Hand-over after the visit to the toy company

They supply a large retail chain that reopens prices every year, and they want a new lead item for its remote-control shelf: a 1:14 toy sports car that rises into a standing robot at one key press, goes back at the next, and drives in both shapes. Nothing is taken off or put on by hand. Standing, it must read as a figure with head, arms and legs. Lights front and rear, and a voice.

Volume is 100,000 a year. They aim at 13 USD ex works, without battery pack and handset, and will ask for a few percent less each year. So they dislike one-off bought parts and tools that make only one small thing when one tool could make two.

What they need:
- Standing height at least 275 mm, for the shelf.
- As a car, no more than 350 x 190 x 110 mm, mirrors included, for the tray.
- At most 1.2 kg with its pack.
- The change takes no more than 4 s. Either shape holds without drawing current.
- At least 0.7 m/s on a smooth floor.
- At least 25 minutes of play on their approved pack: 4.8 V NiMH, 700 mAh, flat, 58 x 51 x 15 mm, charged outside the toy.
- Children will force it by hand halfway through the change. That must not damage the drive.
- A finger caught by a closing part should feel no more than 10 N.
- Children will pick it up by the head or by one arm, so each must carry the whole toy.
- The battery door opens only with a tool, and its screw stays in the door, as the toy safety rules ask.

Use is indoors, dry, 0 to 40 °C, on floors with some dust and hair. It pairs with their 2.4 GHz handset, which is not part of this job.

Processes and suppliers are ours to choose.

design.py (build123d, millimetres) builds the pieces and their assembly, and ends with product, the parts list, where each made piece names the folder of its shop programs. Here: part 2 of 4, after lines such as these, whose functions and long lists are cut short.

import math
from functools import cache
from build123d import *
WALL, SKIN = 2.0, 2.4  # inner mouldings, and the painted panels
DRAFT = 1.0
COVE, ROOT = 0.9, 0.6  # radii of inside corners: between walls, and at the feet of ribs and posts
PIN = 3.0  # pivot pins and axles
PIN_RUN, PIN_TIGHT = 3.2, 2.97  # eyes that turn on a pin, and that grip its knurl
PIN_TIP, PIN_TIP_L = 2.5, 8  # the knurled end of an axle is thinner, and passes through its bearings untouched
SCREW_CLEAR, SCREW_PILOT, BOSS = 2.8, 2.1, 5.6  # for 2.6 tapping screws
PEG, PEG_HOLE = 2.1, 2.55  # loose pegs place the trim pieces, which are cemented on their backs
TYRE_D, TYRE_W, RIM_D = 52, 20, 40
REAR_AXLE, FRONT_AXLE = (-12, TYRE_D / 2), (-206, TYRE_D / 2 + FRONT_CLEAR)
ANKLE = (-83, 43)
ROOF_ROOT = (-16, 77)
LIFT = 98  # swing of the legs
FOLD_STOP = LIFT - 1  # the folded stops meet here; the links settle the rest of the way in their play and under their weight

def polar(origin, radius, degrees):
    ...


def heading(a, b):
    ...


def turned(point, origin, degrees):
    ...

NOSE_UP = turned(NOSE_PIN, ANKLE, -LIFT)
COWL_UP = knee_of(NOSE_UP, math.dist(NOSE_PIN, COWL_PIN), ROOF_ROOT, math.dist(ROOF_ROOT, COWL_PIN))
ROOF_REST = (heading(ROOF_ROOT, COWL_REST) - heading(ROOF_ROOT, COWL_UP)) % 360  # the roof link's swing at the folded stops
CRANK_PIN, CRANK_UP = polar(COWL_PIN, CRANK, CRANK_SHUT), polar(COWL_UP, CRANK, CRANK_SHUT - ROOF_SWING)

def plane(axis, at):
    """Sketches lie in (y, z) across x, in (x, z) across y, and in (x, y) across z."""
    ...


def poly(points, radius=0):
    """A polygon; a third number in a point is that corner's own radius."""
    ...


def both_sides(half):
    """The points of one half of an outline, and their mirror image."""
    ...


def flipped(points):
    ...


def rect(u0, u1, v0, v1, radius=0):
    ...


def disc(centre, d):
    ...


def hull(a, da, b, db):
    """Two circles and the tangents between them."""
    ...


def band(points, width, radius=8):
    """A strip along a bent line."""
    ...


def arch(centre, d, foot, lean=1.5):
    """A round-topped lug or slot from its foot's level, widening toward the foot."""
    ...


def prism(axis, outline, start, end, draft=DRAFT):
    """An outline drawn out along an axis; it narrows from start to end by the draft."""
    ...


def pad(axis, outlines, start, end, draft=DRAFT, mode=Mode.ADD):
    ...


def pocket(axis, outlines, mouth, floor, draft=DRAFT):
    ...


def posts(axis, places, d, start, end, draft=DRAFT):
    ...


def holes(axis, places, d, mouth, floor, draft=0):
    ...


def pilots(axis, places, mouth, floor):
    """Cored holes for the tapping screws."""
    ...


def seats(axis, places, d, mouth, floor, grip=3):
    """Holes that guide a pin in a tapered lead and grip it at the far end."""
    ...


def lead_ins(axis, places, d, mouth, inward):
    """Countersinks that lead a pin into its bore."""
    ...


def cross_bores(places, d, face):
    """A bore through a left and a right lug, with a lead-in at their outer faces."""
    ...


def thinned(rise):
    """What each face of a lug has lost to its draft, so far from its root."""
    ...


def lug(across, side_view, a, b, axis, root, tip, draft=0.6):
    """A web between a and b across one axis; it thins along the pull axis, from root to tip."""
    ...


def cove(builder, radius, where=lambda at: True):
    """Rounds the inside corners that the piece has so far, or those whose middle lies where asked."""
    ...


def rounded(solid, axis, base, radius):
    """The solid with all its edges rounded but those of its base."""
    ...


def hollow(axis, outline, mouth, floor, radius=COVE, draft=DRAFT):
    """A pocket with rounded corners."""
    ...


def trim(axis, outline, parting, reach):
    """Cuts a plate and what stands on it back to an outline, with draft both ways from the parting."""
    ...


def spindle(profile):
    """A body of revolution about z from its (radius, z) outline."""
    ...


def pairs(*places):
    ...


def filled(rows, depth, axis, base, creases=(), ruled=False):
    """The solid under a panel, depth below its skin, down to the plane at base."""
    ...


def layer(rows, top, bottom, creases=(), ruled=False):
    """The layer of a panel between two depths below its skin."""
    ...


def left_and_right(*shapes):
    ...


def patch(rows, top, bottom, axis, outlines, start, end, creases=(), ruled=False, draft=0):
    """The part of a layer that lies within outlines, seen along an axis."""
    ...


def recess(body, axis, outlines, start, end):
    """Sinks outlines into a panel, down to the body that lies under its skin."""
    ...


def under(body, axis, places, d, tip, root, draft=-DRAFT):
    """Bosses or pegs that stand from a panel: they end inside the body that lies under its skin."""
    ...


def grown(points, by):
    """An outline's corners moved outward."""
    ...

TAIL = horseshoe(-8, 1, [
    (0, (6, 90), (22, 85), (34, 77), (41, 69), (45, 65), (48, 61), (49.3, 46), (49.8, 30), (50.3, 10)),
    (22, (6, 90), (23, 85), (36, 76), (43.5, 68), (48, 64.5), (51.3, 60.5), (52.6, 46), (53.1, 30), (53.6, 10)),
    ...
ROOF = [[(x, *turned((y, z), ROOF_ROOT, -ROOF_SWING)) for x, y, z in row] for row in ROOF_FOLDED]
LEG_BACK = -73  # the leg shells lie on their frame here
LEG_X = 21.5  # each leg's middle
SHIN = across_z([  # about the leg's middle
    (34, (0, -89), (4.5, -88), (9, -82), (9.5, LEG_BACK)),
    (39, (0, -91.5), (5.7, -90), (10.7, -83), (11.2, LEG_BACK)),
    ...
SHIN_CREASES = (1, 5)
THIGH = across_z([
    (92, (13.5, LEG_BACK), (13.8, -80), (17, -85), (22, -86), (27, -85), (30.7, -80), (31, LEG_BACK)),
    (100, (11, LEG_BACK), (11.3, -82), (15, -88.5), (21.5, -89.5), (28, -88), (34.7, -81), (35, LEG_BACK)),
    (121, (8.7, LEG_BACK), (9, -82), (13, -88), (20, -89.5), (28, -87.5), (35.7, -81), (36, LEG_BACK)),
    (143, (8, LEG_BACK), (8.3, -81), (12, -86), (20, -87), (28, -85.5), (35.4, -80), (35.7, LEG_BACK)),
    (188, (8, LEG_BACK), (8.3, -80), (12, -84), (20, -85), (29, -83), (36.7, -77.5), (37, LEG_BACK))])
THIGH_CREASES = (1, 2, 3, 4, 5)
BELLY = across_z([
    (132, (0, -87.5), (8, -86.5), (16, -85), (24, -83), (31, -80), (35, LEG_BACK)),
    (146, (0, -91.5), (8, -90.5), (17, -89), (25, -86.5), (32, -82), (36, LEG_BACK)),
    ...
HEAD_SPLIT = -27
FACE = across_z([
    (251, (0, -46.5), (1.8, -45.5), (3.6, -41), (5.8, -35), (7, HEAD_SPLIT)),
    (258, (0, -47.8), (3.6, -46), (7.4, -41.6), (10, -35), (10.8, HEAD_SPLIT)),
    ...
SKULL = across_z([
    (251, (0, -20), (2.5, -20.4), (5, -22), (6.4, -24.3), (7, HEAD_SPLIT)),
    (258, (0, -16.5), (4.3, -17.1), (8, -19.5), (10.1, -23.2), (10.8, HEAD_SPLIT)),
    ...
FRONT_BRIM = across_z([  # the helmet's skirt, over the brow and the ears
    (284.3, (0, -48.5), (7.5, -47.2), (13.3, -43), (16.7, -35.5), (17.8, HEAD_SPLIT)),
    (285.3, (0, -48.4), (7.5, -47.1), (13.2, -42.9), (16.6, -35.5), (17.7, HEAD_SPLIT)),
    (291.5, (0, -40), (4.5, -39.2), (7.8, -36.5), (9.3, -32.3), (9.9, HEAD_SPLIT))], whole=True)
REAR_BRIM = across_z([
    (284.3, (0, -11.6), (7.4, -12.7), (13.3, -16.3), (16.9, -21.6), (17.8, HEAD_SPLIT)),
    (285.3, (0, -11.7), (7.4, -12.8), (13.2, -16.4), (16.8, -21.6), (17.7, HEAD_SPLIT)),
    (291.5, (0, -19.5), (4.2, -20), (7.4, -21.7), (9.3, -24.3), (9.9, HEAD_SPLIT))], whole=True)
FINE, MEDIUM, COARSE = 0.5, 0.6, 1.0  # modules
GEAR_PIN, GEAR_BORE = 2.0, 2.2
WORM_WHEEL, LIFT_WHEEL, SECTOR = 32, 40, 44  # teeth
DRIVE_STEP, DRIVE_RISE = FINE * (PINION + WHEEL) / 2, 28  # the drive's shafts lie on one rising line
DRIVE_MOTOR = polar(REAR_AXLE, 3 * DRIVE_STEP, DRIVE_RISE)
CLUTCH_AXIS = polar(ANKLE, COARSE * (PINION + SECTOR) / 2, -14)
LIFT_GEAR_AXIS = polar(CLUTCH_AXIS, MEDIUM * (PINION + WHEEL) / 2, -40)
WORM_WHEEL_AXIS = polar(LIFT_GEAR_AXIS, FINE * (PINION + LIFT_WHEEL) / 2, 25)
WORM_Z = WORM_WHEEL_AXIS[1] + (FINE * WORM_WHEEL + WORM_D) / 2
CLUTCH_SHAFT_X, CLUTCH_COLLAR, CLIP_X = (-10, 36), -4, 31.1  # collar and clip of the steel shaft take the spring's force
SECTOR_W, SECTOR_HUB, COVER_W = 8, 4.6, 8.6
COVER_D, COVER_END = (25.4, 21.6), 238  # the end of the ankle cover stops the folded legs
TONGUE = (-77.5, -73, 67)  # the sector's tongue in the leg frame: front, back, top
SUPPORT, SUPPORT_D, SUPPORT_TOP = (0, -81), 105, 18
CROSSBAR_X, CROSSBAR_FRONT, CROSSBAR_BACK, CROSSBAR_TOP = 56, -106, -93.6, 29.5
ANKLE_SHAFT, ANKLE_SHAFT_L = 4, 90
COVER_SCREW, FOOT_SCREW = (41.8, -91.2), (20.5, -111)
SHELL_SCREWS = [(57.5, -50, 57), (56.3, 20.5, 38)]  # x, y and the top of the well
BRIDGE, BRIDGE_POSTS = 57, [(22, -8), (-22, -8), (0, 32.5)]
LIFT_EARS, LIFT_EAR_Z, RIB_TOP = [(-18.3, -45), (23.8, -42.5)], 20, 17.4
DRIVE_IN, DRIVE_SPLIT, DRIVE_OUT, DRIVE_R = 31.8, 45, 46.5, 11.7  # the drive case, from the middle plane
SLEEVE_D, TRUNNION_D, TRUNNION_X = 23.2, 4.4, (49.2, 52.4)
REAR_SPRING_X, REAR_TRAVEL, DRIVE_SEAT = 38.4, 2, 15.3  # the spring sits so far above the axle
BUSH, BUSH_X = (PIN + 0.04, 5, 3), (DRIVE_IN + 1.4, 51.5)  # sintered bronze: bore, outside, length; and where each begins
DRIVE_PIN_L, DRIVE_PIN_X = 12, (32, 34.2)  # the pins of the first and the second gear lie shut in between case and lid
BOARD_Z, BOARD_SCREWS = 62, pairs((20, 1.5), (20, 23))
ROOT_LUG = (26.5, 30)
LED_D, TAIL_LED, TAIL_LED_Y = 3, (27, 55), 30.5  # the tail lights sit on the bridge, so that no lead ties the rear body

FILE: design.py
def make_bridge():
    y, z = DRIVE_MOTOR
    top = BRIDGE + 1.8
    plan = [(0, 36.5), (5, 36.5), (11, 27), (20, 27), (23, 32.5), (31, 32.5), (33, 25.6), (52.5, 22.8), (52.5, 13), (45, 4), (44, -22), (26.3, -22), (26.3, -12.5), (0, -12.5)]
    with BuildPart() as bridge:
        pad("z", rect(-60, 60, -30, 40), BRIDGE, top)
        add(left_and_right(lug("x", arch(ROOF_ROOT, 9, top, 4), *ROOT_LUG, "z", top, 85)))
        add(left_and_right(lug("y", poly([(29, top), (36, top), (29, 72)]), ROOF_ROOT[0] - 0.9, ROOF_ROOT[0] + 0.9, "z", top, 73)))
        stay = poly([(ROOF_ROOT[0] + 2, top), (ROOF_ROOT[0] + 2, 73), (-3.6, 63.5), (-3.4, BOARD_Z - 1.5), (20, BOARD_Z - 1.5), (21, top)])
        keel = poly([(-21.5, BRIDGE), (-20, BRIDGE - 4.5), (-5, BRIDGE - 4.5), (1.5, BRIDGE)])
        add(left_and_right(lug("x", stay, 26.6, 29.4, "z", top, 74), lug("x", keel, 26.6, 29, "z", BRIDGE, BRIDGE - 5)))
        for x, level in pairs(TAIL_LED):  # clips for the tail lights
            pad("z", rect(x - 3.3, x + 3.3, TAIL_LED_Y, TAIL_LED_Y + 1.8), BRIDGE, level - 2)
        # fingers that close the drives' bearings
        pad("z", [rect(s * 28.2, s * 31.2, y - 5, y + 5) for s in (1, -1)], BRIDGE, z + SLEEVE_D / 2 + 0.15)
        pad("z", [rect(s * (TRUNNION_X[0] + 0.1), s * (TRUNNION_X[1] - 0.1), y - 2.1, y + 2.1) for s in (1, -1)], BRIDGE, z + TRUNNION_D / 2 + 0.1, 0.6)
        posts("z", BOARD_SCREWS, BOSS, top, BOARD_Z)
        posts("z", pairs((35.3, -9.4)), 2.4, top, BOARD_Z)  # under the board's wings, against the push of the plugs
        posts("z", BOARD_SCREWS, BOSS, BRIDGE, BRIDGE - 2)
        cove(bridge, ROOT, lambda at: at.Z < top + 0.01)
        trim("z", poly(both_sides(plan)), BRIDGE, 26)
        pocket("z", [rect(-14, 14, 3, 19, 3), *(rect(s * 37, s * 42, -5, 7, 2) for s in (1, -1))], top, BRIDGE, 0)  # the motor leads come up through the slots
        cross_bores([ROOF_ROOT], PIN_TIGHT, HINGE_FACES["root"])
        pocket("y", [arch(place, LED_D + 0.06, place[1] - 3) for place in pairs(TAIL_LED)], TAIL_LED_Y - 1, TAIL_LED_Y + 3, 0)
        posts("z", pairs((REAR_SPRING_X, REAR_AXLE[0])), 4.2, BRIDGE, REAR_AXLE[1] + DRIVE_SEAT + REAR_TRAVEL, 0.6)  # spigots of the drives' springs
        holes("z", BRIDGE_POSTS, SCREW_CLEAR, BRIDGE, top)
        pilots("z", BOARD_SCREWS, BOARD_Z, BRIDGE - 2)
    return bridge.part


# The drive case lies along x from the axle to the motor; z points outward. One case serves both sides.
DRIVE_SCREWS = [(-13.4, 0), (33, 13.2), (33, -13.2)]


def drive_plan(r):
    """Round the axle it has level facets for the spring and the stop."""
    sin, cos = math.sin(math.radians(DRIVE_RISE)), math.cos(math.radians(DRIVE_RISE))
    seat = r + DRIVE_SEAT - DRIVE_R
    half = [(3 * DRIVE_STEP + r, r, r - 1), ((seat - r * cos) / sin, r, DRIVE_R + 2 * COVE - r), ((seat - r) / 2 / sin, (seat + r) / 2 / cos), (-r, r * (1 - sin) / cos)]
    return poly([*half, *((p[0], -p[1], *p[2:]) for p in half[::-1])], r - DRIVE_R + 3 * COVE)


def make_drive_case():
    floor, motor = DRIVE_IN + 1.5, (3 * DRIVE_STEP, 0)
    with BuildPart() as case:
        pad("z", drive_plan(DRIVE_R + 0.06), DRIVE_SPLIT, DRIVE_IN, 0.6)
        posts("z", DRIVE_SCREWS, BOSS + 0.4, DRIVE_SPLIT, DRIVE_SPLIT - 9)
        cove(case, ROOT)
        posts("z", [motor], SLEEVE_D, DRIVE_IN, DRIVE_IN - 12, 0.7)
        hollow("z", drive_plan(DRIVE_R - 1.45), DRIVE_SPLIT, floor, draft=0.6)
        hollow("z", disc(motor, MOTOR_130[0] + 0.2), DRIVE_IN - 12, DRIVE_IN, draft=0.62)
        pad("z", [rect(motor[0] - 0.8, motor[0] + 0.8, s * (MOTOR_130[1] / 2 - 0.03), s * 10.6) for s in (1, -1)], DRIVE_IN, DRIVE_IN - 10, 0.6)  # ribs on the motor's flats
        holes("z", [motor], MOTOR_BOSS + 0.1, DRIVE_IN, floor)
        posts("z", [(0, 0)], 8.4, floor, 37.1)
        posts("z", [(DRIVE_STEP, 0)], 4.6, floor, 37)
        cove(case, ROOT, lambda at: abs(at.Z - floor) < 0.01)
        holes("z", [(0, 0)], 6.4, DRIVE_IN, BUSH_X[0], 8)
        holes("z", [(0, 0)], BUSH[1] - 0.04, BUSH_X[0], BUSH_X[0] + BUSH[2])
        holes("z", [(0, 0)], PIN + 1, DRIVE_IN, 38)
        holes("z", [(2 * DRIVE_STEP, 0)], GEAR_PIN + 0.03, DRIVE_IN, 38)  # the motor's sleeve half covers it
        holes("z", [(DRIVE_STEP, 0)], GEAR_PIN + 0.03, 38, DRIVE_PIN_X[1] - 0.1)
        pilots("z", DRIVE_SCREWS, DRIVE_SPLIT, DRIVE_SPLIT - 7.6)
    return case.part


def make_drive_lid():
    motor = (3 * DRIVE_STEP, 0)
    with BuildPart() as lid:
        pad("z", drive_plan(DRIVE_R), DRIVE_SPLIT, DRIVE_OUT)
        posts("z", DRIVE_SCREWS, BOSS + 0.4, DRIVE_SPLIT, DRIVE_OUT)
        posts("z", [(2 * DRIVE_STEP, 0)], 4.6, DRIVE_SPLIT, 41.4)
        posts("z", [(0, 0)], 8.2, DRIVE_OUT, BUSH_X[1] + BUSH[2])
        posts("z", [motor], 8, DRIVE_OUT, TRUNNION_X[0] - 0.4)
        posts("z", [motor], TRUNNION_D, DRIVE_OUT, TRUNNION_X[1], 0.6)
        holes("z", [motor], 2, DRIVE_SPLIT, TRUNNION_X[1] - 1.3, 0.6)
        posts("z", [(0, 0)], 6.6, DRIVE_SPLIT, DRIVE_SPLIT - 0.3)  # the axle gear runs against it
        holes("z", [(0, 0)], PIN + 1.1, DRIVE_SPLIT - 0.3, BUSH_X[1], DRAFT)
        holes("z", [(0, 0)], BUSH[1] - 0.04, BUSH_X[1] + BUSH[2], BUSH_X[1])
        posts("z", [(DRIVE_STEP, 0)], 4.8, DRIVE_OUT, DRIVE_OUT + 1)
        for k, start in zip((2, 1), DRIVE_PIN_X):
            holes("z", [(k * DRIVE_STEP, 0)], GEAR_PIN + 0.08, 41, start + DRIVE_PIN_L + 0.2)
        holes("z", DRIVE_SCREWS, SCREW_CLEAR, DRIVE_SPLIT, DRIVE_OUT)
    return lid.part


# The lift case splits on the middle plane, through the worm
LIFT_FACE = -23.3  # the motor's front
LIFT_TOP = 52.2  # the heels of the standing legs land here
YOKE_X, YOKE_D = (SECTOR_HUB + 0.2, 8.4), 9  # the case carries the ankle shaft, and so keeps the sector in mesh
LIFT_PLAN = [(-70.2, 28), (-70.2, LIFT_TOP), (-61.5, LIFT_TOP), (-59, 50.4), (-25, 50.4), (-25, 54.6), (5.5, 54.6), (5.5, 32.3), (-22.2, 32.3), (-22.2, 25), (-35.4, 14.4), (-55.2, 14.4)]
LIFT_ROOM = [(-68.5, 28.7), (-68.5, 50.5), (-62, 50.5), (-59.5, 48.7), (-25, 48.7), (-25, 37), (-24.3, 33.5), (-23.9, 25.8), (-36.1, 15.8), (-54.3, 15.8)]
REST_Y = (-59.5, -57.5)  # the folded back member lies on this rib, and so holds the nose up
LIFT_SCREWS = [(-43.3, 45.5), (-61, 20)]
LIMIT_X, LIMIT_Z, CAM_R = 19.6, 45, 10  # the limit switches' inner face and plunger, and the lobes that press them
LIMIT_TIP, LIMIT_TRAVEL, LIMIT_PRESS = 7.1, 2, 1.35  # the free tip from the switch's holes; it trips at 0.7, ahead of the stop
LIMIT_Y = ANKLE[0] + math.sqrt(CAM_R**2 - (LIMIT_Z - ANKLE[1]) ** 2) + LIMIT_TIP - LIMIT_PRESS
LIMIT_PINS = [(LIMIT_Y, LIMIT_Z + 1.5 + s * 3.25) for s in (1, -1)]


def lift_half(way, depth, boss):
    """What both halves share: tub, motor pocket, sector slot, yoke, switch pins and foot."""
    inner = way * (depth - 1.7)
    with BuildPart() as half:
        pad("x", poly(LIFT_PLAN), 0, way * 13.9, 0.6)
        pad("x", poly([*LIFT_PLAN[:4], (-22.2, 50.4), *LIFT_PLAN[9:]]), 0, way * depth, 0.6)
        (y0, z0), (y1, z1) = (turned(p[:2], ROOF_ROOT, ROOF_REST) for p in BACK_FRONT[3:5])
        pad("x", poly([*((y, 50) for y in REST_Y), *((y, z0 + (z1 - z0) * (y - y0) / (y1 - y0) + 0.05) for y in REST_Y[::-1])]), 0, way * 13.9, 0.6)
        posts("x", LIFT_SCREWS[1:], boss, 0, way * depth, 0.6)  # where it stands out of the wall
        cove(half, ROOT)
        if depth < LIMIT_X:
            pad("x", rect(LIMIT_Y - 2.1, -62, LIMIT_PINS[1][1] - 2.4, LIMIT_PINS[0][1] + 2.2, 1), way * depth, way * LIMIT_X, 0.6)
            hollow("x", rect(LIMIT_Y - 0.4, -63.6, LIMIT_PINS[1][1] - 0.5, LIMIT_PINS[0][1] + 0.4), inner - way * COVE, way * (LIMIT_X - 1.7), draft=0.6)
        hollow("x", poly(LIFT_ROOM), 0, inner, draft=0.6)
        posts("x", LIMIT_PINS, 1.95, way * LIMIT_X, way * (LIMIT_X + 5), 0)
        d, flats, length = MOTOR_260
        hollow("x", rect(LIFT_FACE - 0.14, LIFT_FACE + length + 0.14, WORM_Z - flats / 2 - 0.12, WORM_Z + flats / 2 + 0.12), 0, way * (d / 2 + 0.05), draft=0.6)
        holes("y", [(0, WORM_Z)], MOTOR_BOSS + 0.1, LIFT_FACE - 3, 9)
        pocket("x", rect(LIFT_FACE + length - 1, 9, WORM_Z - 1.6, WORM_Z + 1.6), 0, way * 9.5, 0.6)  # for the terminals
        pocket("x", disc(ANKLE, COARSE * SECTOR + 4), 0, way * YOKE_X[0])
        stop = [polar(ANKLE, r, COVER_END + FOLD_STOP - 0.3) for r in (9.5, 15)]
        yoke = poly([(ANKLE[0] - YOKE_D / 2, ANKLE[1] + YOKE_D / 2 - 0.9, 4), (ANKLE[0] - YOKE_D / 2, ANKLE[1] - YOKE_D / 2, 4), *stop, (stop[1][0], LIFT_TOP - 1.5)])
        pad("x", yoke, way * YOKE_X[0], way * YOKE_X[1], 0.6)
        cove(half, ROOT, lambda at: at.Y < LIFT_PLAN[0][0] + 0.5 and abs(abs(at.X) - YOKE_X[1]) < 0.01)
        shaft_way = way * YOKE_X[1], way * YOKE_X[0]
        holes("x", [ANKLE], ANKLE_SHAFT + 0.2, *shaft_way)
        lead_ins("x", [ANKLE], ANKLE_SHAFT + 0.2, max(shaft_way), -1)
        x, y = LIFT_EARS[way > 0]
        pad("x", rect(y - 4, y + 4, LIFT_EAR_Z - 0.04, LIFT_EAR_Z + WALL + 0.04), way * (depth - 1), x + way * 3, 0.6)
        cove(half, ROOT, lambda at: abs(abs(at.X) - depth) < 0.01 and abs(at.Y - y) < 5)
        pocket("z", hull((x, y), SCREW_CLEAR, (x + way * 5, y), SCREW_CLEAR + 0.4), LIFT_EAR_Z - 1, LIFT_EAR_Z + WALL + 1, 0)
    return half.part


def make_lift_case():
    with BuildPart() as case:
        add(lift_half(1, LIMIT_X, BOSS + 0.7))
        posts("x", [CLUTCH_AXIS], 16, LIMIT_X - 1, CLIP_X + 2.9)
        hollow("x", disc(CLUTCH_AXIS, 13), LIMIT_X - 2, CLIP_X + 1.2)
        posts("x", [CLUTCH_AXIS], 6.6, CLIP_X + 2.9, CLUTCH_SHAFT_X[1] + 1.6)
        posts("x", [WORM_WHEEL_AXIS], 4.8, LIMIT_X - 1, 10.5)
        posts("x", [LIFT_GEAR_AXIS], 4.8, LIMIT_X - 1, 16.5)
        cove(case, ROOT, lambda at: at.X > LIMIT_X - 2 and -65 < at.Y < LIFT_FACE)
        pad("x", [arch(LIFT_SCREWS[0], BOSS + 0.2, 49.5), disc(LIFT_SCREWS[1], BOSS + 0.2)], LIMIT_X - 1, 0, 0.6)
        holes("x", [CLUTCH_AXIS], PIN_RUN, CLIP_X + 1.2, CLUTCH_SHAFT_X[1] + 0.2)
        lead_ins("x", [CLUTCH_AXIS], PIN_RUN, CLIP_X + 1.2, 1)
        holes("x", [WORM_WHEEL_AXIS, LIFT_GEAR_AXIS], GEAR_PIN + 0.22, 10, 18.3, 0.6)
        pilots("x", LIFT_SCREWS, 0, LIMIT_X - 3.5)
    return case.part


def make_lift_lid():
    with BuildPart() as lid:
        add(lift_half(-1, 13.9, 8.8))
        posts("x", [CLUTCH_AXIS], 6.6, -13, CLUTCH_COLLAR - 1.2)
        posts("x", [WORM_WHEEL_AXIS, LIFT_GEAR_AXIS], 4.8, -13, -2.2)
        cove(lid, ROOT, lambda at: abs(at.X + 12.2) < 0.01 and -60 < at.Y < LIFT_FACE)
        posts("x", LIFT_SCREWS, 8.4, -13.9, 0, 0.6)
        holes("x", [CLUTCH_AXIS], PIN_RUN, CLUTCH_COLLAR - 1.2, CLUTCH_SHAFT_X[0] - 0.3)
        lead_ins("x", [CLUTCH_AXIS], PIN_RUN, CLUTCH_COLLAR - 1.2, -1)
        holes("x", [CLUTCH_AXIS], 3.6, -13.9, -11.7, DRAFT)
        seats("x", [WORM_WHEEL_AXIS, LIFT_GEAR_AXIS], GEAR_PIN - 0.02, -2.2, -12)
        holes("x", LIFT_SCREWS, 5.7, -13.9, -WALL, 0.6)
        holes("x", LIFT_SCREWS, SCREW_CLEAR, -WALL, 0)
    return lid.part


# Rear body
SILL_Z, REAR_ARCH = 14, 58
TAIL_FRONT = [(-96.8, 0), (-95, 32.5), (-83, 46), (-76, 49), (-63, 76.5), (-52, 92), (-40, 100), (-40, 130), (-140, 130), (-140, 0)]
TAIL_OPENING = [(0, 4.5), (27.3, 4.5), (27.3, -35), (38.5, -50), (38.5, -72.6), (48.8, -72.6), (48.8, -110), (0, -110)]
TAIL_HEM = [(-110, 0), (-110, SILL_Z), (0, SILL_Z), (10, 27), (50, 27), (50, 0)]
GLAZING = [(0, 27), (26, 25, 10), (46, 5, 8), (44.5, -16), (39, -40), (32, -39), (28.2, -33), (28.2, 5.4), (0, 5.4)]
GLAZING_PEGS = [(35, -25), (34, 10)]
QUARTER, QUARTER_PEGS = [(45.8, -49, 1.5), (56.8, -60, 1.2), (54.7, -18, 0.6)], [(50.5, -47), (52.6, -35)]
TAIL_LAMP = [(20, 53, 1), (46, 52.3, 1), (51, 57.3, 0.8), (20, 59, 1)]
GATE_ROOM = 0.4  # an inset piece stands back this far from its window where its gate is cut off


def tail_front(inset=0):
    """What is cut off ahead of the rear body; its faces sweep back toward the flanks."""
    return left_and_right(prism("x", poly(grown(TAIL_FRONT, 7.3 + inset)), 76, 30, 9))


def rear_arches(grow=0):
    return left_and_right(prism("x", arch(REAR_AXLE, REAR_ARCH + grow, 0, 4), 58, 120, 0))


def make_rear_shell():
    with BuildPart() as shell:
        core = filled(TAIL, 1.3, "z", 5)
        add(layer(TAIL, 0, SKIN).cut(*tail_front()))
        add([core & (room - cut) for room, cut in zip(tail_front(WALL), tail_front())])  # front walls
        cove(shell, WALL / 2, lambda at: abs(at.X) > 39 and at.Z > SILL_Z)
        shut = prism("z", poly([(52.8, -63.2), (56.5, -63.4), (60.6, -67), (62.2, -70), (58.6, -71), (56.8, -66.6)]), 90, 50, 0)  # scoop in the door's shut face
        add(left_and_right(shut & tail_front(0.7)[0]), mode=Mode.SUBTRACT)
        flank = poly([(-85, 12), (-85, 28), (-74, 41.5), (-33, 41.5), (-33, 12)])  # its seam is a step that the mould can leave
        add(left_and_right(*patch(TAIL, -0.45, 0.8, "x", flank, 50, 80)))
        add(left_and_right(*patch(TAIL, -1.1, 0.7, "x", rect(-86, -34, 11, 19), 50, 80)))  # sill
        crease = [(63.3, -39), (57, -17), (52.5, 9), (54, 9), (60, -17), (64, -32)]  # over the haunch
        recess(filled(TAIL, 0.6, "z", 5), "z", [poly(crease), poly(flipped(crease))], 110, 55)
        bead = [(37, 47.3), (40.5, 46), (45, 45.2), (45, 48), (37, 51)]  # behind the front wall, where the opening would leave a feather
        pad("y", [poly(bead), poly(flipped(bead))], -74, -72.2, 0)
        hem, opening = prism("x", poly(TAIL_HEM), -80, 80, 0), prism("z", poly(both_sides(TAIL_OPENING)), 110, 0, 0.6)
        lamps = left_and_right(prism("y", poly(TAIL_LAMP), 43, 26, 0.6))
        add([hem, opening, *rear_arches(), *lamps], mode=Mode.SUBTRACT)
        recesses = [poly(grown(o, 0.5)) for o in (both_sides([*GLAZING[:6], (0, -39)]), QUARTER, flipped(QUARTER))]
        recess(filled(TAIL, 1, "z", 5), "z", recesses, 110, 55)
        land = poly([(-59.5, 69.3), (-48, 69.7), (-42, 70.9), (-59.5, 70.9)])  # blunts the lip under each quarter window
        add(left_and_right(*patch(TAIL, -1, 0.95, "x", land, 55.5, 60)), mode=Mode.SUBTRACT)
        holes("z", pairs(*GLAZING_PEGS, *QUARTER_PEGS), PEG_HOLE, 100, 66)
        add([boss for x, y, top in SHELL_SCREWS for boss in under(core, "z", pairs((x, y)), BOSS, top, 90)])
        for x, y, top in SHELL_SCREWS:
            pilots("z", pairs((x, y)), top, top + 7.5)
    return shell.part


def pegs_under(rows, axis, places, depth, length, reach, creases=(), ruled=False):
    """Pegs that stand inward from a trim piece, to length below the panel's skin."""
    return patch(rows, depth, length, axis, [disc(p, PEG) for p in places], *reach, creases, ruled)


def make_rear_glazing():
    louvre = [(35.6, -35), (38, -35), (43.8, -1), (40, 1)]
    slots = [(poly(side, 0.6) & rect(-50, 50, y, y + 3)).face() for side in (louvre, flipped(louvre)) for y in range(-34, -1, 4)]
    seam = both_sides([(39.5, 3), (34.5, 13.5), (18, 18.5)])
    with BuildPart() as glazing:
        add(patch(TAIL, -0.5, 0.9, "z", poly(both_sides(GLAZING)), 110, 55))
        add(pegs_under(TAIL, "z", pairs(*GLAZING_PEGS), 0.5, 3, (110, 55)))
        recess(filled(TAIL, -0.2, "z", 5), "z", [band(seam, 0.7)], 110, 55)  # edge of the rear window
        recess(filled(TAIL, -0.05, "z", 5), "z", slots, 110, 55)
    return glazing.part


@cache
def make_left_quarter_window():
    with BuildPart() as window:
        add(patch(TAIL, -0.4, 0.9, "z", poly(QUARTER), 110, 55))
        add(patch(TAIL, -2, -0.1, "z", poly([(48, -48), (55, -54.5), (53.7, -41), (50.4, -38)], 0.6), 110, 55), mode=Mode.SUBTRACT)
        add(pegs_under(TAIL, "z", QUARTER_PEGS, 0.5, 2.6, (110, 55)))
    return window.part


@cache
def make_left_tail_lens():
    outline = [(max(x, TAIL_LAMP[0][0] + GATE_ROOM), z, r) for x, z, r in TAIL_LAMP]
    with BuildPart() as lens:
        add(patch(TAIL, -0.3, SKIN, "y", poly(grown(outline, -0.12)), 43, 16, draft=0.6))
    return lens.part


@cache
def make_left_pivot_cover():
    x0, x1, top = 36, 47.6, 48.5
    side = [(-95.7, CROSSBAR_TOP), (-95.3, top - 2.5), (-92.8, top), (-77, top), (-74.2, top - 3), (-73.8, CROSSBAR_TOP)]
    with BuildPart() as cover:
        add(lug("x", poly([side[0], *((*p, 1.5) for p in side[1:5]), side[5]]), x0, x1, "z", CROSSBAR_TOP, top + 1, DRAFT))
        fillet(cover.faces().sort_by(Axis.X)[-1].edges().filter_by(lambda e: e.center().Z > CROSSBAR_TOP + 1), 0.9)
        body = cover.part
        pad("z", rect(x0 + 0.9, x1 - 1.5, -87.5, -78.2, 0.5), top, top + 0.5, 25)  # step
        add(lug("x", arch(ANKLE, 7.8, CROSSBAR_TOP), x0 - 1.8, x0 + 1, "z", CROSSBAR_TOP, top))  # sleeve over the shaft
        cove(cover, ROOT, lambda at: at.X < x0 + 0.5)
        room = lug("x", poly(grown(side, -1.5)[1:5] + [(-75.3, 25), (-94.2, 25)]), x0 + 1.4, x1 - 1.4, "z", 25, top, 0.6)
        add(rounded(room, "z", 25, 0.7), mode=Mode.SUBTRACT)
        add(prism("z", arch(COVER_SCREW, BOSS + 0.8, -95), top - 1.4, CROSSBAR_TOP) & body)
        pad("z", rect(ANKLE_SHAFT_L / 2 + 0.1, x1 - 0.9, ANKLE[0] - 0.8, ANKLE[0] + 0.8), top - 1.2, ANKLE[1] - 3, 0.6)  # keeps the shaft in
        pilots("z", [COVER_SCREW], CROSSBAR_TOP, top - 3)
        pocket("x", arch(ANKLE, ANKLE_SHAFT + 0.6, 25, 3), x0 - 3, x0 + 3, 0)
    return cover.part


FOOT_X, FOOT_TOP = FOOT_SCREW[0], 27.6
FOOT_PLAN = [(0, -119.5), (7, -119.5), (11.5, -111), (12, -95), (11, -80), (7, -76), (0, -76)]  # about the foot's middle
FOOT_CROSS = [(0, -114), (3.2, -114), (3.6, -109), (7.5, -108.5), (7.5, -102), (3.8, -101), (3.2, -96.5), (0, -96.5)]
FOOT_PEGS = [(0, -99.5), (0, -104.5)]


def foot_body(inset):
    rings = [(SUPPORT_TOP - inset, 0, 0), (23.5, 0.2, 0.2), (FOOT_TOP - inset, 2.2, 2.5)]
    return Solid.make_loft([plane("z", z) * poly([(x, y + toe * (y < -110)) for x, y in grown(both_sides(FOOT_PLAN[1:-1]), -side - inset)]).outer_wire() for z, side, toe in rings], True)


def make_foot():
    with BuildPart() as foot:
        add(foot_body(0))
        add(rounded(foot_body(1.6), "z", SUPPORT_TOP - 1.6, COVE), mode=Mode.SUBTRACT)
        pocket("x", poly([(CROSSBAR_FRONT - 0.3, 16), (CROSSBAR_FRONT - 0.1, 23.1), (CROSSBAR_FRONT + 3.9, 25.7), (CROSSBAR_BACK, 25.7), (CROSSBAR_BACK + 0.2, 16)]), -14, 14, 0)
        pad("z", disc((0, -85.5), 14), FOOT_TOP, 30.3, 8)  # ankle collar
        hollow("z", disc((0, -85.5), 10.6), FOOT_TOP - 2, 28.7, draft=8)
        posts("z", [(0, FOOT_SCREW[1])], BOSS + 0.2, FOOT_TOP - 1, 16)
        pilots("z", [(0, FOOT_SCREW[1])], 16, FOOT_TOP - 2)
        pocket("z", poly(grown(both_sides(FOOT_CROSS[1:-1]), 0.25)), FOOT_TOP, FOOT_TOP - 0.5, 0)
        notches = [(5, -113), (6.6, -113), (8.4, -109.8), (5, -110.2)], [(5.6, -99.6), (8.8, -100.4), (8.8, -93), (7.2, -93)]
        pocket("z", [poly(side) for o in notches for side in (o, flipped(o))], FOOT_TOP, FOOT_TOP - 0.5, 15)
        holes("z", FOOT_PEGS, PEG_HOLE, FOOT_TOP, FOOT_TOP - 2)
    return foot.part

def make_foot_plate():
    with BuildPart() as plate:
        pad("z", poly(both_sides(FOOT_CROSS[1:-1]), 0.5), FOOT_TOP - 0.5, FOOT_TOP + 0.6, 8)
        pad("z", rect(-6.3, 6.3, -106.3, -104.2, 0.8), FOOT_TOP + 0.6, FOOT_TOP + 1.2, 15)
        posts("z", FOOT_PEGS, PEG, FOOT_TOP - 0.5, FOOT_TOP - 2, 0)
    return plate.part


# Wheels: z points outward from the tyre's outer face
SPOKES, TREAD_BLOCKS, HUB_END = 10, 44, -12.5


def make_rim():
    seat, inside = RIM_D / 2 - 1, RIM_D / 2 - 2.3
    fork = [(3.5, -0.55), (9.5, -0.7), (inside + 0.6, -3.9), (inside + 0.6, -2.6), (11.3, 0), (inside + 0.6, 2.6), (inside + 0.6, 3.9), (9.5, 0.7), (3.5, 0.55)]
    with BuildPart() as rim:
        add(spindle([(inside, -0.8), (inside + 0.8, -0.2), (RIM_D / 2, -0.2), (RIM_D / 2, -1.4), (seat, -1.4), (seat - 0.17, -TYRE_W + 0.8), (inside + 0.2, -TYRE_W + 0.8), (inside - 0.05, -4)]))
        spoke = prism("z", poly(fork), -4, -1, 0)
        with PolarLocations(0, SPOKES):
            add(spoke)
        add(spindle([(0, -0.9), (2.6, -0.9), (2.8, -1.5), (5, -1.2), (5.6, -4), (3.3, -4), (3.1, HUB_END), (0, HUB_END)]))
        holes("z", [(0, 0)], PIN_TIP - 0.03, HUB_END, HUB_END + PIN_TIP_L)  # the axle bottoms in it
        lead_ins("z", [(0, 0)], PIN_TIP, HUB_END, 1)
        holes("z", [polar((0, 0), 3.9, 18 + k * 72) for k in range(5)], 1.2, 0, -2)
    return rim.part


def make_tyre():
    r, bead, w = TYRE_D / 2, RIM_D / 2 - 1.4, TYRE_W
    grooves = [p for z in (-6.3, -10, -13.7) for p in ((r, z + 0.55), (r - 0.5, z + 0.35), (r - 0.5, z - 0.35), (r, z - 0.55))]
    with BuildPart() as tyre:
        add(spindle([(bead, -1.4), (RIM_D / 2 + 0.1, -1.4), (RIM_D / 2 + 0.4, -0.2), (r - 0.2, 0.2, 3.2), *grooves, (r - 0.2, -w - 0.2, 3.2), (bead - 0.18, -w + 0.4)]))
        sipe = prism("y", poly([(r - 0.55, -4.8), (r + 1, -4.8), (r + 1, 1), (r - 2.2, 1), (r - 2, -0.4), (r - 0.7, -2.2)]), -0.35, 0.35, 0)
        nick = prism("z", poly([(r - 0.3, 0), (r + 0.2, -0.7), (r + 0.2, 0.7)]), -6.4, -8.6, 0).rotate(Axis.Z, 180 / TREAD_BLOCKS)  # in the middle ribs
        with PolarLocations(0, TREAD_BLOCKS):
            add([side for cut in (sipe, nick) for side in (cut, cut.mirror(Plane.XY.offset(-w / 2)))], mode=Mode.SUBTRACT)
    return tyre.part


# ---- Legs
FRAME_BACK = LEG_BACK + WALL
KNEE_CAP, KNEE_CAP_D, KNEE_FACE = (LEG_X, 105.3), 14.5, -90
SHIN_SCREW, THIGH_SCREWS, BELLY_SCREWS = (0, 68), [(22, 116), (31.3, 158)], [(27, 192)]  # from behind
NOSE_LUG, LEAD_HOLES = (18, 21.8), [(-26.8, 68), (-26.8, 110)]
ROOF_SCREWS = [(0, 112), (13, 224), (-13, 224)]
SHIN_PLATE = [(0, 73.5), (5.5, 73.5), (5.3, 67.5), (7.8, 64.5), (7.8, 59), (7, 57.5), (9, 45), (5.8, 42.3), (3.8, 43.5), (2.7, 49), (3.9, 54.5), (2.6, 63.5), (0, 63.5)]
SHIN_PEGS = [(5.4, 60), (-5.4, 60)]
BELLY_EDGE = [(0, 134), (9.5, 141), (12, 138.6), (25.5, 143.3), (28.3, 167), (28, 175), (35, 180), (40, 188.5)]
FLAME = [(0, 197), (2.4, 191), (8, 188.8), (7.4, 195.5, 4), (12, 200.3, 4), (19, 194, 12), (23, 184.5, 20), (24, 173.5), (27.3, 183.5, 12), (25.3, 194, 10), (26.5, 205), (26, 215), (0, 215)]
FLAME_PEGS = [(5, 205), (20, 204)]
BADGE, BADGE_SEAT = (0, 173.5), -95


def ankle_cheek(way):
    """A cheek on the ankle shaft; its lobe presses a limit switch at one end of the lift."""
    press = heading(ANKLE, (LIMIT_Y - LIMIT_TIP + LIMIT_PRESS, LIMIT_Z))
    lobe = press - (LIFT if way > 0 else 0)
    track = [polar(ANKLE, CAM_R - 1.8 * min(max(abs(a - lobe) - 5, 0) / 24, 1), a) for a in (press + 5 - k * (LIFT + 10) / 18 for k in range(19))]
    side = poly([(LEG_BACK + 0.5, 57), (LEG_BACK + 0.5, 54), (LEG_BACK - 2, 52.5), *track, (-87, 36), (-88, 44), (-82, 55.5)])
    middle = way * (LIMIT_X + 2.9)
    return lug("x", side, middle - 2, middle + 2, "y", LEG_BACK + 1, -92)


def make_leg_frame():
    heel = LIFT_TOP - 0.1
    plan = [(0, 60), (6.6, 60), (6.6, heel), (13, heel), (14, 54), (33, 54), (33.5, 82), (31, 85), (31, 93), (33, 102), (33, 128), (27.5, 134), (27.5, 142), (35, 150), (35, 176), (36, 186), (36, 207), (26, 207), (24, 217), (NOSE_LUG[0], 217), (NOSE_LUG[0], 206.5), (0, 206.5)]
    x0, x1 = LEG_X - 9.5, LEG_X + 9.4
    knee = poly([(LEG_BACK, 83.4), (-84, 83.7), (-84.2, 84.6), (-90.3, 84.8, 3.1), (-90.3, 91.4, 3.1), (LEG_BACK, 91.8)])
    with BuildPart() as frame:
        pad("y", rect(-40, 40, 45, 220), FRAME_BACK, LEG_BACK)
        pad("y", [rect(s * 21.2, s * 23, 120, 187) for s in (1, -1)], LEG_BACK, -82)
        pad("y", [rect(s * 4.4, s * 6.2, TONGUE[2] + 1, 108) for s in (1, -1)], LEG_BACK, -76)
        # ribs on the back carry the sector's push out to two flanges; their heels are the standing stop
        pad("y", [*(rect(-30, 30, z - 1.1, z + 1.1) for z in (61.7, 74.3)), *(rect(s * 6.9, s * 10.3, heel - 2, 74.5) for s in (1, -1))], FRAME_BACK, FRAME_BACK + 3.3, 0.6)
        flange = poly([(FRAME_BACK, 54.3), (FRAME_BACK + 8, 58), (FRAME_BACK + 8, 95), (FRAME_BACK + 3.5, 127), (FRAME_BACK, 127.6)])
        add(left_and_right(lug("x", flange, 29.1, 30.9, "y", FRAME_BACK, FRAME_BACK + 9)))
        cove(frame, ROOT)
        trim("y", poly(both_sides(plan)), FRAME_BACK, 12)
        pocket("y", rect(-21, 21, 138, 201.5, 4), FRAME_BACK, LEG_BACK - ROOT, 0)  # the head passes through here
        # knee blocks
        add(left_and_right(lug("x", knee, x0, x1, "y", LEG_BACK, -91, DRAFT),
                           prism("z", arch((LEG_X, -82.6), 12, LEG_BACK), 77.5, 84, 0) & prism("y", rect(0, 40, 77.6, 85), LEG_BACK, -90)))
        for s in (1, -1):
            hollow("y", rect(s * (x0 + 2), s * (x1 - 2), 85.8, 89.8), FRAME_BACK + ROOT, -87.5)
            hollow("y", rect(s * (LEG_X - 3.6), s * (LEG_X + 3.6), 79.6, 83), FRAME_BACK, -84)
        # ankle cheeks, and the socket for the sector's tongue
        add([ankle_cheek(1), ankle_cheek(-1)])
        socket = poly([(LEG_BACK, 70), (LEG_BACK, 54), (TONGUE[0] - 2, 54.2), (TONGUE[0] - 2, 59.8), (TONGUE[0], 69)])
        add(left_and_right(lug("x", socket, SECTOR_W / 2, 6.4, "y", LEG_BACK, -81)))
        pad("y", rect(-5, 5, 54.3, 59.7), TONGUE[0], TONGUE[0] - 2, 0)
        cross_bores([ANKLE], ANKLE_SHAFT + 0.1, LIMIT_X + 4.9 - thinned(ANKLE[0] - LEG_BACK - 1))
        nose = poly([(LEG_BACK, 203), (NOSE_UP[0] - 3.7, NOSE_UP[1] - 4.5, 3), (NOSE_UP[0] - 3.7, NOSE_UP[1] + 4, 3.4), (LEG_BACK, 216.6)])
        add(left_and_right(lug("x", nose, *NOSE_LUG, "y", LEG_BACK, -85)))
        cove(frame, ROOT, lambda at: at.Z > 205 and abs(abs(at.X) - NOSE_LUG[1]) < 0.01)
        cross_bores([NOSE_UP], PIN_TIGHT, HINGE_FACES["nose"])
        holes("y", pairs((LEG_X, SHIN_SCREW[1]), *THIGH_SCREWS, *BELLY_SCREWS), SCREW_CLEAR, FRAME_BACK, LEG_BACK)
        holes("y", ROOF_SCREWS[:1], 7.5, FRAME_BACK, LEG_BACK)  # a driver reaches the roof's screw through here
        pocket("y", [rect(x - 2.2, x + 2.2, z - 3.1, z + 3.1, 0.5) for x, z in LEAD_HOLES], FRAME_BACK + ROOT, LEG_BACK, 0)  # the headlight leads pass with their socket
    return frame.part


def shell_room(rows, wall, base, low, high, creases=(), ruled=False):
    """The room in a half shell that is pulled along y, between the levels low and high."""
    way = math.copysign(1, rows[0][len(rows[0]) // 2][1] - base)
    return filled(rows, wall, "y", base - way, creases, ruled) & prism("y", rect(-60, 60, low, high), base - 2 * way, base + 30 * way, 2)


def leg_bosses(core, places, depth):
    add(under(core, "y", places, BOSS, LEG_BACK, -100))
    pilots("y", places, LEG_BACK, LEG_BACK - depth)


def shin_slots(more=0):
    """The heel is cut away, and the ankle shaft passes through the sides."""
    return [poly(grown([(LEG_BACK + 1, 45), (-80, 34), (-80, 30), (LEG_BACK + 1, 29.4)], more)),
            hull(ANKLE, ANKLE_SHAFT + 0.6 + 2 * more, (LEG_BACK + 2, ANKLE[1]), ANKLE_SHAFT + 2 + 2 * more)]


def shin_reach():
    """The open lower end leans for the mould's shut-off"""
    return prism("y", rect(-20, 20, 33.7, 90), LEG_BACK + 2, -95, 4)


def make_shin():
    with BuildPart() as shin:
        add(filled(SHIN, 0, "y", LEG_BACK, SHIN_CREASES))
        add(shell_room(SHIN, 1.8, LEG_BACK, 30, 81.6, SHIN_CREASES), mode=Mode.SUBTRACT)
        pocket("x", shin_slots(), -15, 15, 0)
        add(shin_reach(), mode=Mode.INTERSECT)
        add(patch(SHIN, -0.7, 0.8, "y", [rect(-11.6, 11.6, 74.6, 76.4), rect(-4.5, 4.5, 37.6, 39.6)], -100, -70, SHIN_CREASES))
        add(patch(SHIN, -0.5, 0.8, "y", [disc(p, 2.6) for p in pairs((8.6, 70.5))], -100, -70, SHIN_CREASES))
        pocket("y", rect(-6.6, 6.6, 76.9, 90, 1), -92, LEG_BACK + 1, 0.6)  # the knee's piston shows here
        leg_bosses(filled(SHIN, 1, "y", LEG_BACK + 1, SHIN_CREASES), [SHIN_SCREW], 15.5)
        holes("y", SHIN_PEGS, PEG_HOLE, -100, -80)
    return shin.part


def make_shin_plate():
    with BuildPart() as plate:
        add(patch(SHIN, -1.2, -0.1, "y", poly(both_sides(SHIN_PLATE[1:-1]), 0.3), -100, -70, SHIN_CREASES))
        ridge = [(4.4, 66), (5.4, 56), (6.6, 45.5)]
        add(patch(SHIN, -1.6, -0.7, "y", [band(ridge, 1.1), band(flipped(ridge), 1.1), rect(-4.6, -0.5, 69.6, 72.8), rect(0.5, 4.6, 69.6, 72.8), rect(-2.8, 2.8, 64.4, 68.6)], -100, -70, SHIN_CREASES))
        add(pegs_under(SHIN, "y", SHIN_PEGS, -0.5, 2.4, (-100, -70), SHIN_CREASES))
    return plate.part


@cache
def make_left_thigh():
    form = THIGH_CREASES, True
    fin = [(19.5, 122), (27.5, 135), (33, 146.5), (35.3, 151), (42, 149), (42, 106.5), (33.5, 106.5), (33.5, 120.3)]
    with BuildPart() as thigh:
        add(filled(THIGH, 0, "y", LEG_BACK, *form))
        add(filled(THIGH, -1.9, "y", LEG_BACK, *form) & prism("y", poly(fin), -100, -70, -DRAFT))
        add(shell_room(THIGH, 1.8, LEG_BACK, 93.4, 200, *form), mode=Mode.SUBTRACT)
        add(patch(THIGH, -1, 0.5, "y", poly([(22.5, 119.6), (32.6, 118.8), (31.4, 108.5), (30.2, 108.5), (28.8, 116.8)]), -100, -70, *form))  # knee guard
        add(patch(THIGH, -3, -1.4, "y", poly([(23, 123.8), (32.6, 122.8), (32.9, 142), (29, 134)]), -100, -70, *form), mode=Mode.SUBTRACT)  # facet of the fin
        add(patch(THIGH, -1, 0.4, "y", band([(30.3, 144.5), (32.4, 158), (33.2, 174)], 0.8, 30), -100, -70, *form), mode=Mode.SUBTRACT)  # seam up to the hip
        add(patch(THIGH, -1, 0.5, "y", [rect(x, x + 1.2, 134.5 + (x - 13) * 0.35, 139 + (x - 13) * 0.35) for x in (13.5, 16.5, 19.5, 22.5)], -100, -70, *form), mode=Mode.SUBTRACT)
        pocket("y", poly(grown([*BELLY_EDGE, (40, 200), (0, 200)], 0.55)), -92, LEG_BACK + 1, 0.6)
        add(prism("y", disc(KNEE_CAP, KNEE_CAP_D - 1), KNEE_FACE, -84, -DRAFT) - filled(THIGH, 1, "y", LEG_BACK, *form))
        holes("y", [KNEE_CAP], 6.06, -100, -80)
        core = filled(THIGH, 1, "y", LEG_BACK + 1, *form)
        x, z = THIGH_SCREWS[1]
        add(prism("y", rect(x + 1.6, 38, z - 2, z + 2), LEG_BACK, -90, -DRAFT) & core)  # ties the upper boss to the wall
        leg_bosses(core, THIGH_SCREWS[:1], 13.5)
        leg_bosses(core, THIGH_SCREWS[1:], 7.5)
    return thigh.part


def make_knee_cap():
    r = KNEE_CAP_D / 2
    with BuildPart() as cap:
        add(spindle([(0, 3), (r - 3, 3), (r - 2.8, 2.5), (r - 2.2, 2.5), (r - 2, 2.9), (r - 0.3, 2.4, 0.8), (r, 0), (3, 0), (3, -2.5), (2.7, -2.8), (1.7, -2.8), (1.6, 1), (0, 1)]))
        pocket("z", rect(-3, 3, -0.5, 0.5), 3.1, 2.6, 0)
    return cap.part


def make_belly():
    shield = [(0, 144.3), (9.5, 150), (10.5, 166), (13.5, 180), (5, 186), (0, 186)]
    flank = [(12, 155.5), (22.3, 170), (21, 180), (18.5, 189), (14.8, 180), (11.8, 166)]
    vent, frame = [(14.6, 141.9), (23.7, 145.1), (24.3, 153.6)], [(12.3, 139.5), (25, 143.9), (27.5, 166), (25.2, 165), (23.8, 155.8), (11.4, 141.6)]
    tip, wing = [(0, 135), (8.8, 141.5), (8.6, 148.2), (0, 143.2)], [(28.6, 176.2), (34.4, 180.4), (36.6, 185), (30.4, 181.6)]
    gills = [[(29.5, 184), (34, 184.5), (31, 188.5)], [(30, 191), (34.5, 199), (33, 201), (29, 195)]]
    core = filled(BELLY, 1, "y", LEG_BACK + 1)
    with BuildPart() as belly:
        add(filled(BELLY, 0, "y", LEG_BACK))
        add(filled([[(x, y, z + (k == len(BELLY) - 1) - (k == 0)) for x, y, z in row] for k, row in enumerate(BELLY)], 1.7, "y", LEG_BACK + 1), mode=Mode.SUBTRACT)
        pad("y", poly(both_sides([*BELLY_EDGE, (40, 208.5), (26.2, 208.5), (26.2, 216), (0, 216)])), LEG_BACK + 1, -100, 0.6, Mode.INTERSECT)
        add(patch(BELLY, -1, 0.8, "y", poly(both_sides(shield)), -100, -70))
        add(patch(BELLY, -0.5, 0.8, "y", [poly(flank), poly(flipped(flank)), poly(both_sides(tip))], -100, -70))
        add(patch(BELLY, -0.9, 0.8, "y", [poly(side) for o in (frame, wing) for side in (o, flipped(o))], -100, -70))
        add(patch(BELLY, -1.5, 0.7, "y", [poly(side) for o in (vent, *gills) for side in (o, flipped(o))], -100, -70), mode=Mode.SUBTRACT)
        # two moulded bolt heads
        posts("y", pairs((11.5, 186.3)), 5.2, -92, -95)
        holes("y", pairs((11.5, 186.3)), 2.6, -95, -93.8)
        add(under(core, "y", [BADGE], 23, BADGE_SEAT + 2.8, -100))
        pocket("y", disc(BADGE, 21.4), -100, BADGE_SEAT + 1.2, 0)
        holes("y", [BADGE], 14.06, -100, -85)
        holes("y", pairs(*FLAME_PEGS), PEG_HOLE, -100, -80)
        leg_bosses(core, pairs(*BELLY_SCREWS), 11)
    return belly.part


def make_flame_plate():
    with BuildPart() as flame:
        add(patch(BELLY, -1.4, -0.1, "y", poly(both_sides(FLAME[:-1])), -100, -70))
        add(patch(BELLY, -2, -1, "y", rect(-0.4, 0.4, 195, 216), -100, -70), mode=Mode.SUBTRACT)
        add(pegs_under(BELLY, "y", pairs(*FLAME_PEGS), -0.5, 1.7, (-100, -70)))
    return flame.part


def make_badge_ring():
    with BuildPart() as ring:
        add(spindle([(10.5, -1.2), (10.4, 0.8), (8.6, 3.2), (7.2, 3.2), (7.15, 1.6), (5.7, 1.6), (5.7, -1), (5.85, -2.4), (6.75, -2.4), (7, -2.1), (7, -1.2)]))
    return ring.part


def make_badge():
    with BuildPart() as badge:
        add(spindle([(0, 3.5), (5.4, 3.4), (5.6, 3.1), (6.1, 3.1), (6.3, 3.4), (7, 3.2), (7, 1.6), (5.67, 1.6), (5.67, -0.5), (5.4, -0.8), (4.5, -0.8), (4.4, 1.8), (0, 1.8)]))
    return badge.part


# ---- Roof link: back member, roof, neck deck and head
BACK_X = 26
BACK_FRONT = [(-16, 65, 8), (-28, 70, 8), (-35, 87, 3), (-35, 110, 3), (-25, 132, 6), (-25, 206, 6), (-12.9, 226, 6), (-12.9, 249, 3.4)]
BACK_EDGE = [(-5, 249.3), (-4.1, 243), (-0.5, 223), (3.8, 200), (6.8, 176), (6.4, 150), (3.3, 123), (-0.4, 100), (-6.4, 72), (-6.4, 64.6)]
ROOF_WALL, ROOF_SEAT, ROOF_BOSS_END = 1.8, -7, 5.4  # the lowest boss ends inside the panel's wall
ROOF_PLAN = [(0, 310), (13.5, 310.2, 6), (31.3, 258.5, 14), (49.8, 239.2, 8), (54, 224, 10), (54, 127), (49, 120.2), (43, 115.8), (37, 112.6), (26.3, 96), (26.3, 71.5), (0, 71.5)]
DECK_Z, DECK_SCREW, DECK_SEAT, DECK_LUG = 247.2, (16.5, 255.5), -10.5, 2.6  # the deck that carries the head
HEAD_SCREW, HEAD_WALL, EAR, EAR_X = (0, 264), 1.6, (HEAD_SPLIT, 276.5), 16.5
VISOR = [(0, 281.8), (3.2, 281.8), (4.2, 279.5), (11.2, 280.2), (11, 274.3), (6.2, 271.2), (2.8, 273.6), (0, 275.3)]


def back_body(inset):
    side = [*BACK_FRONT, (14, 249.7), (14, 64.2)]
    return prism("x", poly(grown(side, -inset)), -30, 30, 0) & prism("y", rect(-BACK_X + inset, BACK_X - inset, 50, 260), 12, -40, 0.7)


def make_back_member():
    with BuildPart() as back:
        add(back_body(0))
        add(back_body(SKIN), mode=Mode.SUBTRACT)
        cove(back, SKIN / 2)
        add([prism("y", rect(-BACK_X, BACK_X, z - 1, z + 1), -36, -6, 0.6) & back_body(1) for z in (100, 165, 195)])  # cross ribs
        cove(back, ROOT)
        pocket("x", poly([*BACK_EDGE, (-6.4, 55), (20, 55), (20, 255), (-5, 255)]), -30, 30, 0)
        pocket("y", [rect(s * (BACK_X - 1.3), s * 30, z, z + 3.6) for s in (1, -1) for z in (108, 113.5, 119, 124.5)], -40, -13, 0.6)  # louvres
        pocket("y", rect(-5.6, 5.6, 122, 158, 2), -40, -10)  # room for the sector in the folded car
        # knuckles
        for (y, z), root, half, thick in ((ROOF_ROOT, -32, 4, 4), (COWL_UP, -13, 3.5, 4.5)):
            add(left_and_right(prism("y", rect(BACK_X - thick, BACK_X - 1, z - half, z + half), root, y + 3.8, 0.6) & back_body(0.5)))
        pocket("y", rect(3.9 - BACK_X, BACK_X - 3.9, 241.5, 255), 0, -20, 0.6)  # the deck and the cowl pins lie here
        cross_bores([ROOF_ROOT, COWL_UP], PIN_RUN, BACK_X - 0.3)
        ear = poly([(-11.5, 241.4), (CRANK_UP[0] - 3.3, CRANK_UP[1] + 3.1, 3), (CRANK_UP[0] - 3.3, CRANK_UP[1] - 3.2, 3), (-11.5, 233)])
        add(left_and_right(lug("x", ear, 3.4, 6.6, "y", -11, -22)))
        pocket("y", rect(-3.3, 3.3, 229, 245), -22, -5, 0)
        cross_bores([CRANK_UP], PIN_TIGHT, HINGE_FACES["crank"])
        # wells for the roof's screws
        add([prism("y", disc(p, 9), -40, ROOF_SEAT, 0.6) & back_body(0.5) for p in ROOF_SCREWS])
        holes("y", ROOF_SCREWS, 6, -40, ROOF_SEAT - WALL, 0.6)
        holes("y", ROOF_SCREWS, SCREW_CLEAR, ROOF_SEAT - WALL, ROOF_SEAT)
    return back.part


def make_roof():
    rail = [(49.5, 228), (42, 200), (38, 175), (37.5, 118), (42, 118), (42.5, 172), (46, 196), (52.5, 222)]
    wipers = [band([(x, 240.5), (x + 10, 238), (x + 22, 236.5)], 1.3) for x in (-24, 2)]
    bead = poly([(-20.2, 126.8), (-19.4, 152), (-17.5, 174), (-15, 203), (-11.3, 223), (0, 223), (0, 126.8)])  # inside the side edges, which would else be feathers
    plan, core = poly(both_sides(ROOF_PLAN[:-1])), filled(ROOF, 1, "y", -30)
    with BuildPart() as roof:
        add(patch(ROOF, 0, ROOF_WALL, "y", plan, -24, 16, draft=0.6))
        posts("y", ROOF_SCREWS[:1], BOSS, ROOF_SEAT, ROOF_BOSS_END, -DRAFT)
        add(under(core, "y", ROOF_SCREWS[1:], BOSS, ROOF_SEAT, 20) + under(core, "y", pairs(DECK_SCREW), BOSS, DECK_SEAT, 20))
        pilots("y", ROOF_SCREWS[:1], ROOF_SEAT, ROOF_SEAT + 10)
        pilots("y", ROOF_SCREWS[1:], ROOF_SEAT, ROOF_SEAT + 8.5)
        pilots("y", pairs(DECK_SCREW), DECK_SEAT, DECK_SEAT + 7.2)
        add(left_and_right(prism("x", bead, 52.9, 60, 0) & prism("y", plan, -24, 16, 0.6) & core))
        add(patch(ROOF, 1, ROOF_WALL + 1.5, "y", poly(both_sides([(12.8, 294, 5), (19.5, 261)])), -30, 20))  # back of the bonnet vent
        recess(filled(ROOF, 1.2, "y", -30), "y", [poly(both_sides([(11, 288, 2), (14.5, 275, 2)]))], -24, 20)
        add(patch(ROOF, 0.5, 2, "y", [rect(x - 0.5, x + 0.5, 274, 279) for x in range(-10, 11, 4)], -30, 20))  # slats in the vent
        add(patch(ROOF, -0.7, 0.8, "y", [poly(rail), poly(flipped(rail)), *wipers], -30, 20))
        windscreen = [rect(-36, 36, 174, 175), band(both_sides([(45, 231), (32, 240), (14, 244)]), 0.9, 20)]  # its top and its foot
        recess(filled(ROOF, 0.4, "y", -30), "y", windscreen, -24, 20)
        frames = [band([(53, 214), (48.3, 192), (45.3, 171), (44.8, 124)], 1, 20), rect(45, 53.3, 133, 136)]  # side window and its pillar
        add(left_and_right(*patch(ROOF, -0.4, 0.8, "y", frames[0], -30, 20), *patch(ROOF, -0.3, 0.7, "y", frames[1], -30, 20)))
    return roof.part


def make_neck_deck():
    top = DECK_Z + 2.2
    plan = poly(both_sides([(12.5, -43, 4), (18.5, -30, 10), (20.5, DECK_SEAT + 0.05)]))
    with BuildPart() as deck:
        pad("z", plan, DECK_Z, top)
        add(left_and_right(lug("y", arch(DECK_SCREW, 6.6, top, 3), DECK_SEAT - DECK_LUG - 0.08, DECK_SEAT, "z", top, DECK_SCREW[1] + 4),
                           lug("x", poly([(DECK_SEAT - 0.1, top), (DECK_SEAT - 0.2, 256), (DECK_SEAT - DECK_LUG, 256), (HEAD_SPLIT - 1.5, top + 1), (HEAD_SPLIT - 1.5, top)]), 11.8, 13.7, "z", top, 257)))
        holes("y", pairs(DECK_SCREW), SCREW_CLEAR, DECK_SEAT + 1, DECK_SEAT - DECK_LUG - 1)
        # neck, and the tongue that the head's halves clamp
        pad("z", rect(-4.5, 4.5, HEAD_SPLIT - 6, HEAD_SPLIT + 1.1), top, 255)
        posts("z", pairs((12.2, HEAD_SPLIT - 3)), 4, top, 256.6, 3)  # neck pistons
        pocket("z", rect(-2.7, 2.7, HEAD_SPLIT - 4.2, HEAD_SPLIT - 0.7), DECK_Z, 253.2)
        add(lug("y", arch(HEAD_SCREW, 8, 255), HEAD_SPLIT - 2.1, HEAD_SPLIT + 1.08, "z", 255, 269, 0.55))
        holes("y", [HEAD_SCREW], SCREW_CLEAR, HEAD_SPLIT + 2, HEAD_SPLIT - 3)
    return deck.part


def head_half(rows, brim, crest):
    """Shell, brim, crest, neck opening and ear seats of one half; the crest's side view runs outward from the split."""
    way = math.copysign(1, rows[0][4][1] - HEAD_SPLIT)
    side = poly([(HEAD_SPLIT + way * y, *more) for y, *more in [(0, 286), (0, 296.3), *crest]])
    with BuildPart() as half:
        add(filled(rows, 0, "y", HEAD_SPLIT))
        add(filled(brim, 0, "y", HEAD_SPLIT, ruled=True))
        add(prism("x", side, -9, 9, 0) & prism("y", poly([(-7.3, 284), (7.3, 284), (6, 297), (-6, 297)]), HEAD_SPLIT, HEAD_SPLIT + 24 * way, 4.5))
        add(shell_room(rows, HEAD_WALL, HEAD_SPLIT, 252.6, 293.4), mode=Mode.SUBTRACT)
        pocket("y", rect(-4.7, 4.7, 249, 254), HEAD_SPLIT, HEAD_SPLIT + (1.2 if way > 0 else -6.2), 0)
        holes("x", [EAR], 6.06, -20, 20)
    return half.part


def make_face():
    reach = -60, HEAD_SPLIT + 1
    frame = [(0, 282.9), (4, 282.9), (5, 280.9), (12.4, 281.5), (12.3, 273.4), (6.2, 269.4), (0, 272.5)]  # round the visor
    mask = [(0, 274.3), (1.7, 273.3), (2, 268), (3.6, 264), (2.2, 254), (0, 252)]
    cheek = [(5.4, 267.8), (9, 269.6), (9.2, 267.4), (6.8, 265.6)]
    jaw = [(4.8, 262), (10.3, 265.2), (11, 269.2), (14.2, 269.6), (12.6, 265.6), (7.6, 259.6), (4, 256.4)]
    lip = poly([*jaw[:3], (15.8, 269.8), (13.9, 264.8), (8.5, 258.6), (3.7, 254.3)])  # the slot's outer edge ends on a land, not in a feather
    land = poly([(-50, 270.5), (-35, 270.5), (-38.3, 265.2), (-40.7, 262), (-43.6, 255.6), (-50, 255.6)])
    with BuildPart() as face:
        add(head_half(FACE, FRONT_BRIM, [(8, 295.9, 8), (17, 291.3, 14), (21.6, 285.6), (19, 285)]))
        add(patch(FACE, -0.5, 0.8, "y", poly(both_sides(frame)), *reach))
        add(patch(FACE, -1.3, 0.8, "y", poly(both_sides(mask)), *reach))
        add(patch(FACE, -1, 0.5, "y", [poly(cheek), poly(flipped(cheek))], *reach), mode=Mode.SUBTRACT)
        add(patch(FACE, -2, -0.6, "y", [rect(-1.8, 1.8, z, z + 1) for z in (258, 260.2, 262.4)], *reach), mode=Mode.SUBTRACT)  # mouth grille
        add(patch(FACE, -1, 0.3, "y", [rect(s * 13.3, s * 17, z, z + 0.8) for s in (1, -1) for z in (279.5, 281.3)], -60, -35.5), mode=Mode.SUBTRACT)  # temple lines
        pocket("y", [poly(both_sides(VISOR)), poly(jaw), poly(flipped(jaw))], -50, HEAD_SPLIT - 3, 0.6)
        add(left_and_right(prism("y", lip, -50, HEAD_SPLIT - 3, 0.6) & prism("x", land, 0, 20, 0)), mode=Mode.SUBTRACT)
        add(under(filled(FACE, 0.8, "y", HEAD_SPLIT), "y", [HEAD_SCREW], BOSS, HEAD_SPLIT - 2.04, -60))
        pilots("y", [HEAD_SCREW], HEAD_SPLIT - 2.04, -45)
    return face.part


def make_skull():
    with BuildPart() as skull:
        add(head_half(SKULL, REAR_BRIM, [(5, 296, 5), (11.5, 291.5, 10), (15.4, 285.6), (13, 285)]))
        add(under(filled(SKULL, 0.8, "y", HEAD_SPLIT), "y", [HEAD_SCREW], 8.2, HEAD_SPLIT + 1, 0))
        holes("y", [HEAD_SCREW], 5.8, 0, HEAD_SPLIT + 2.6, 0.6)
        holes("y", [HEAD_SCREW], SCREW_CLEAR, HEAD_SPLIT + 1, HEAD_SPLIT + 3)
    return skull.part
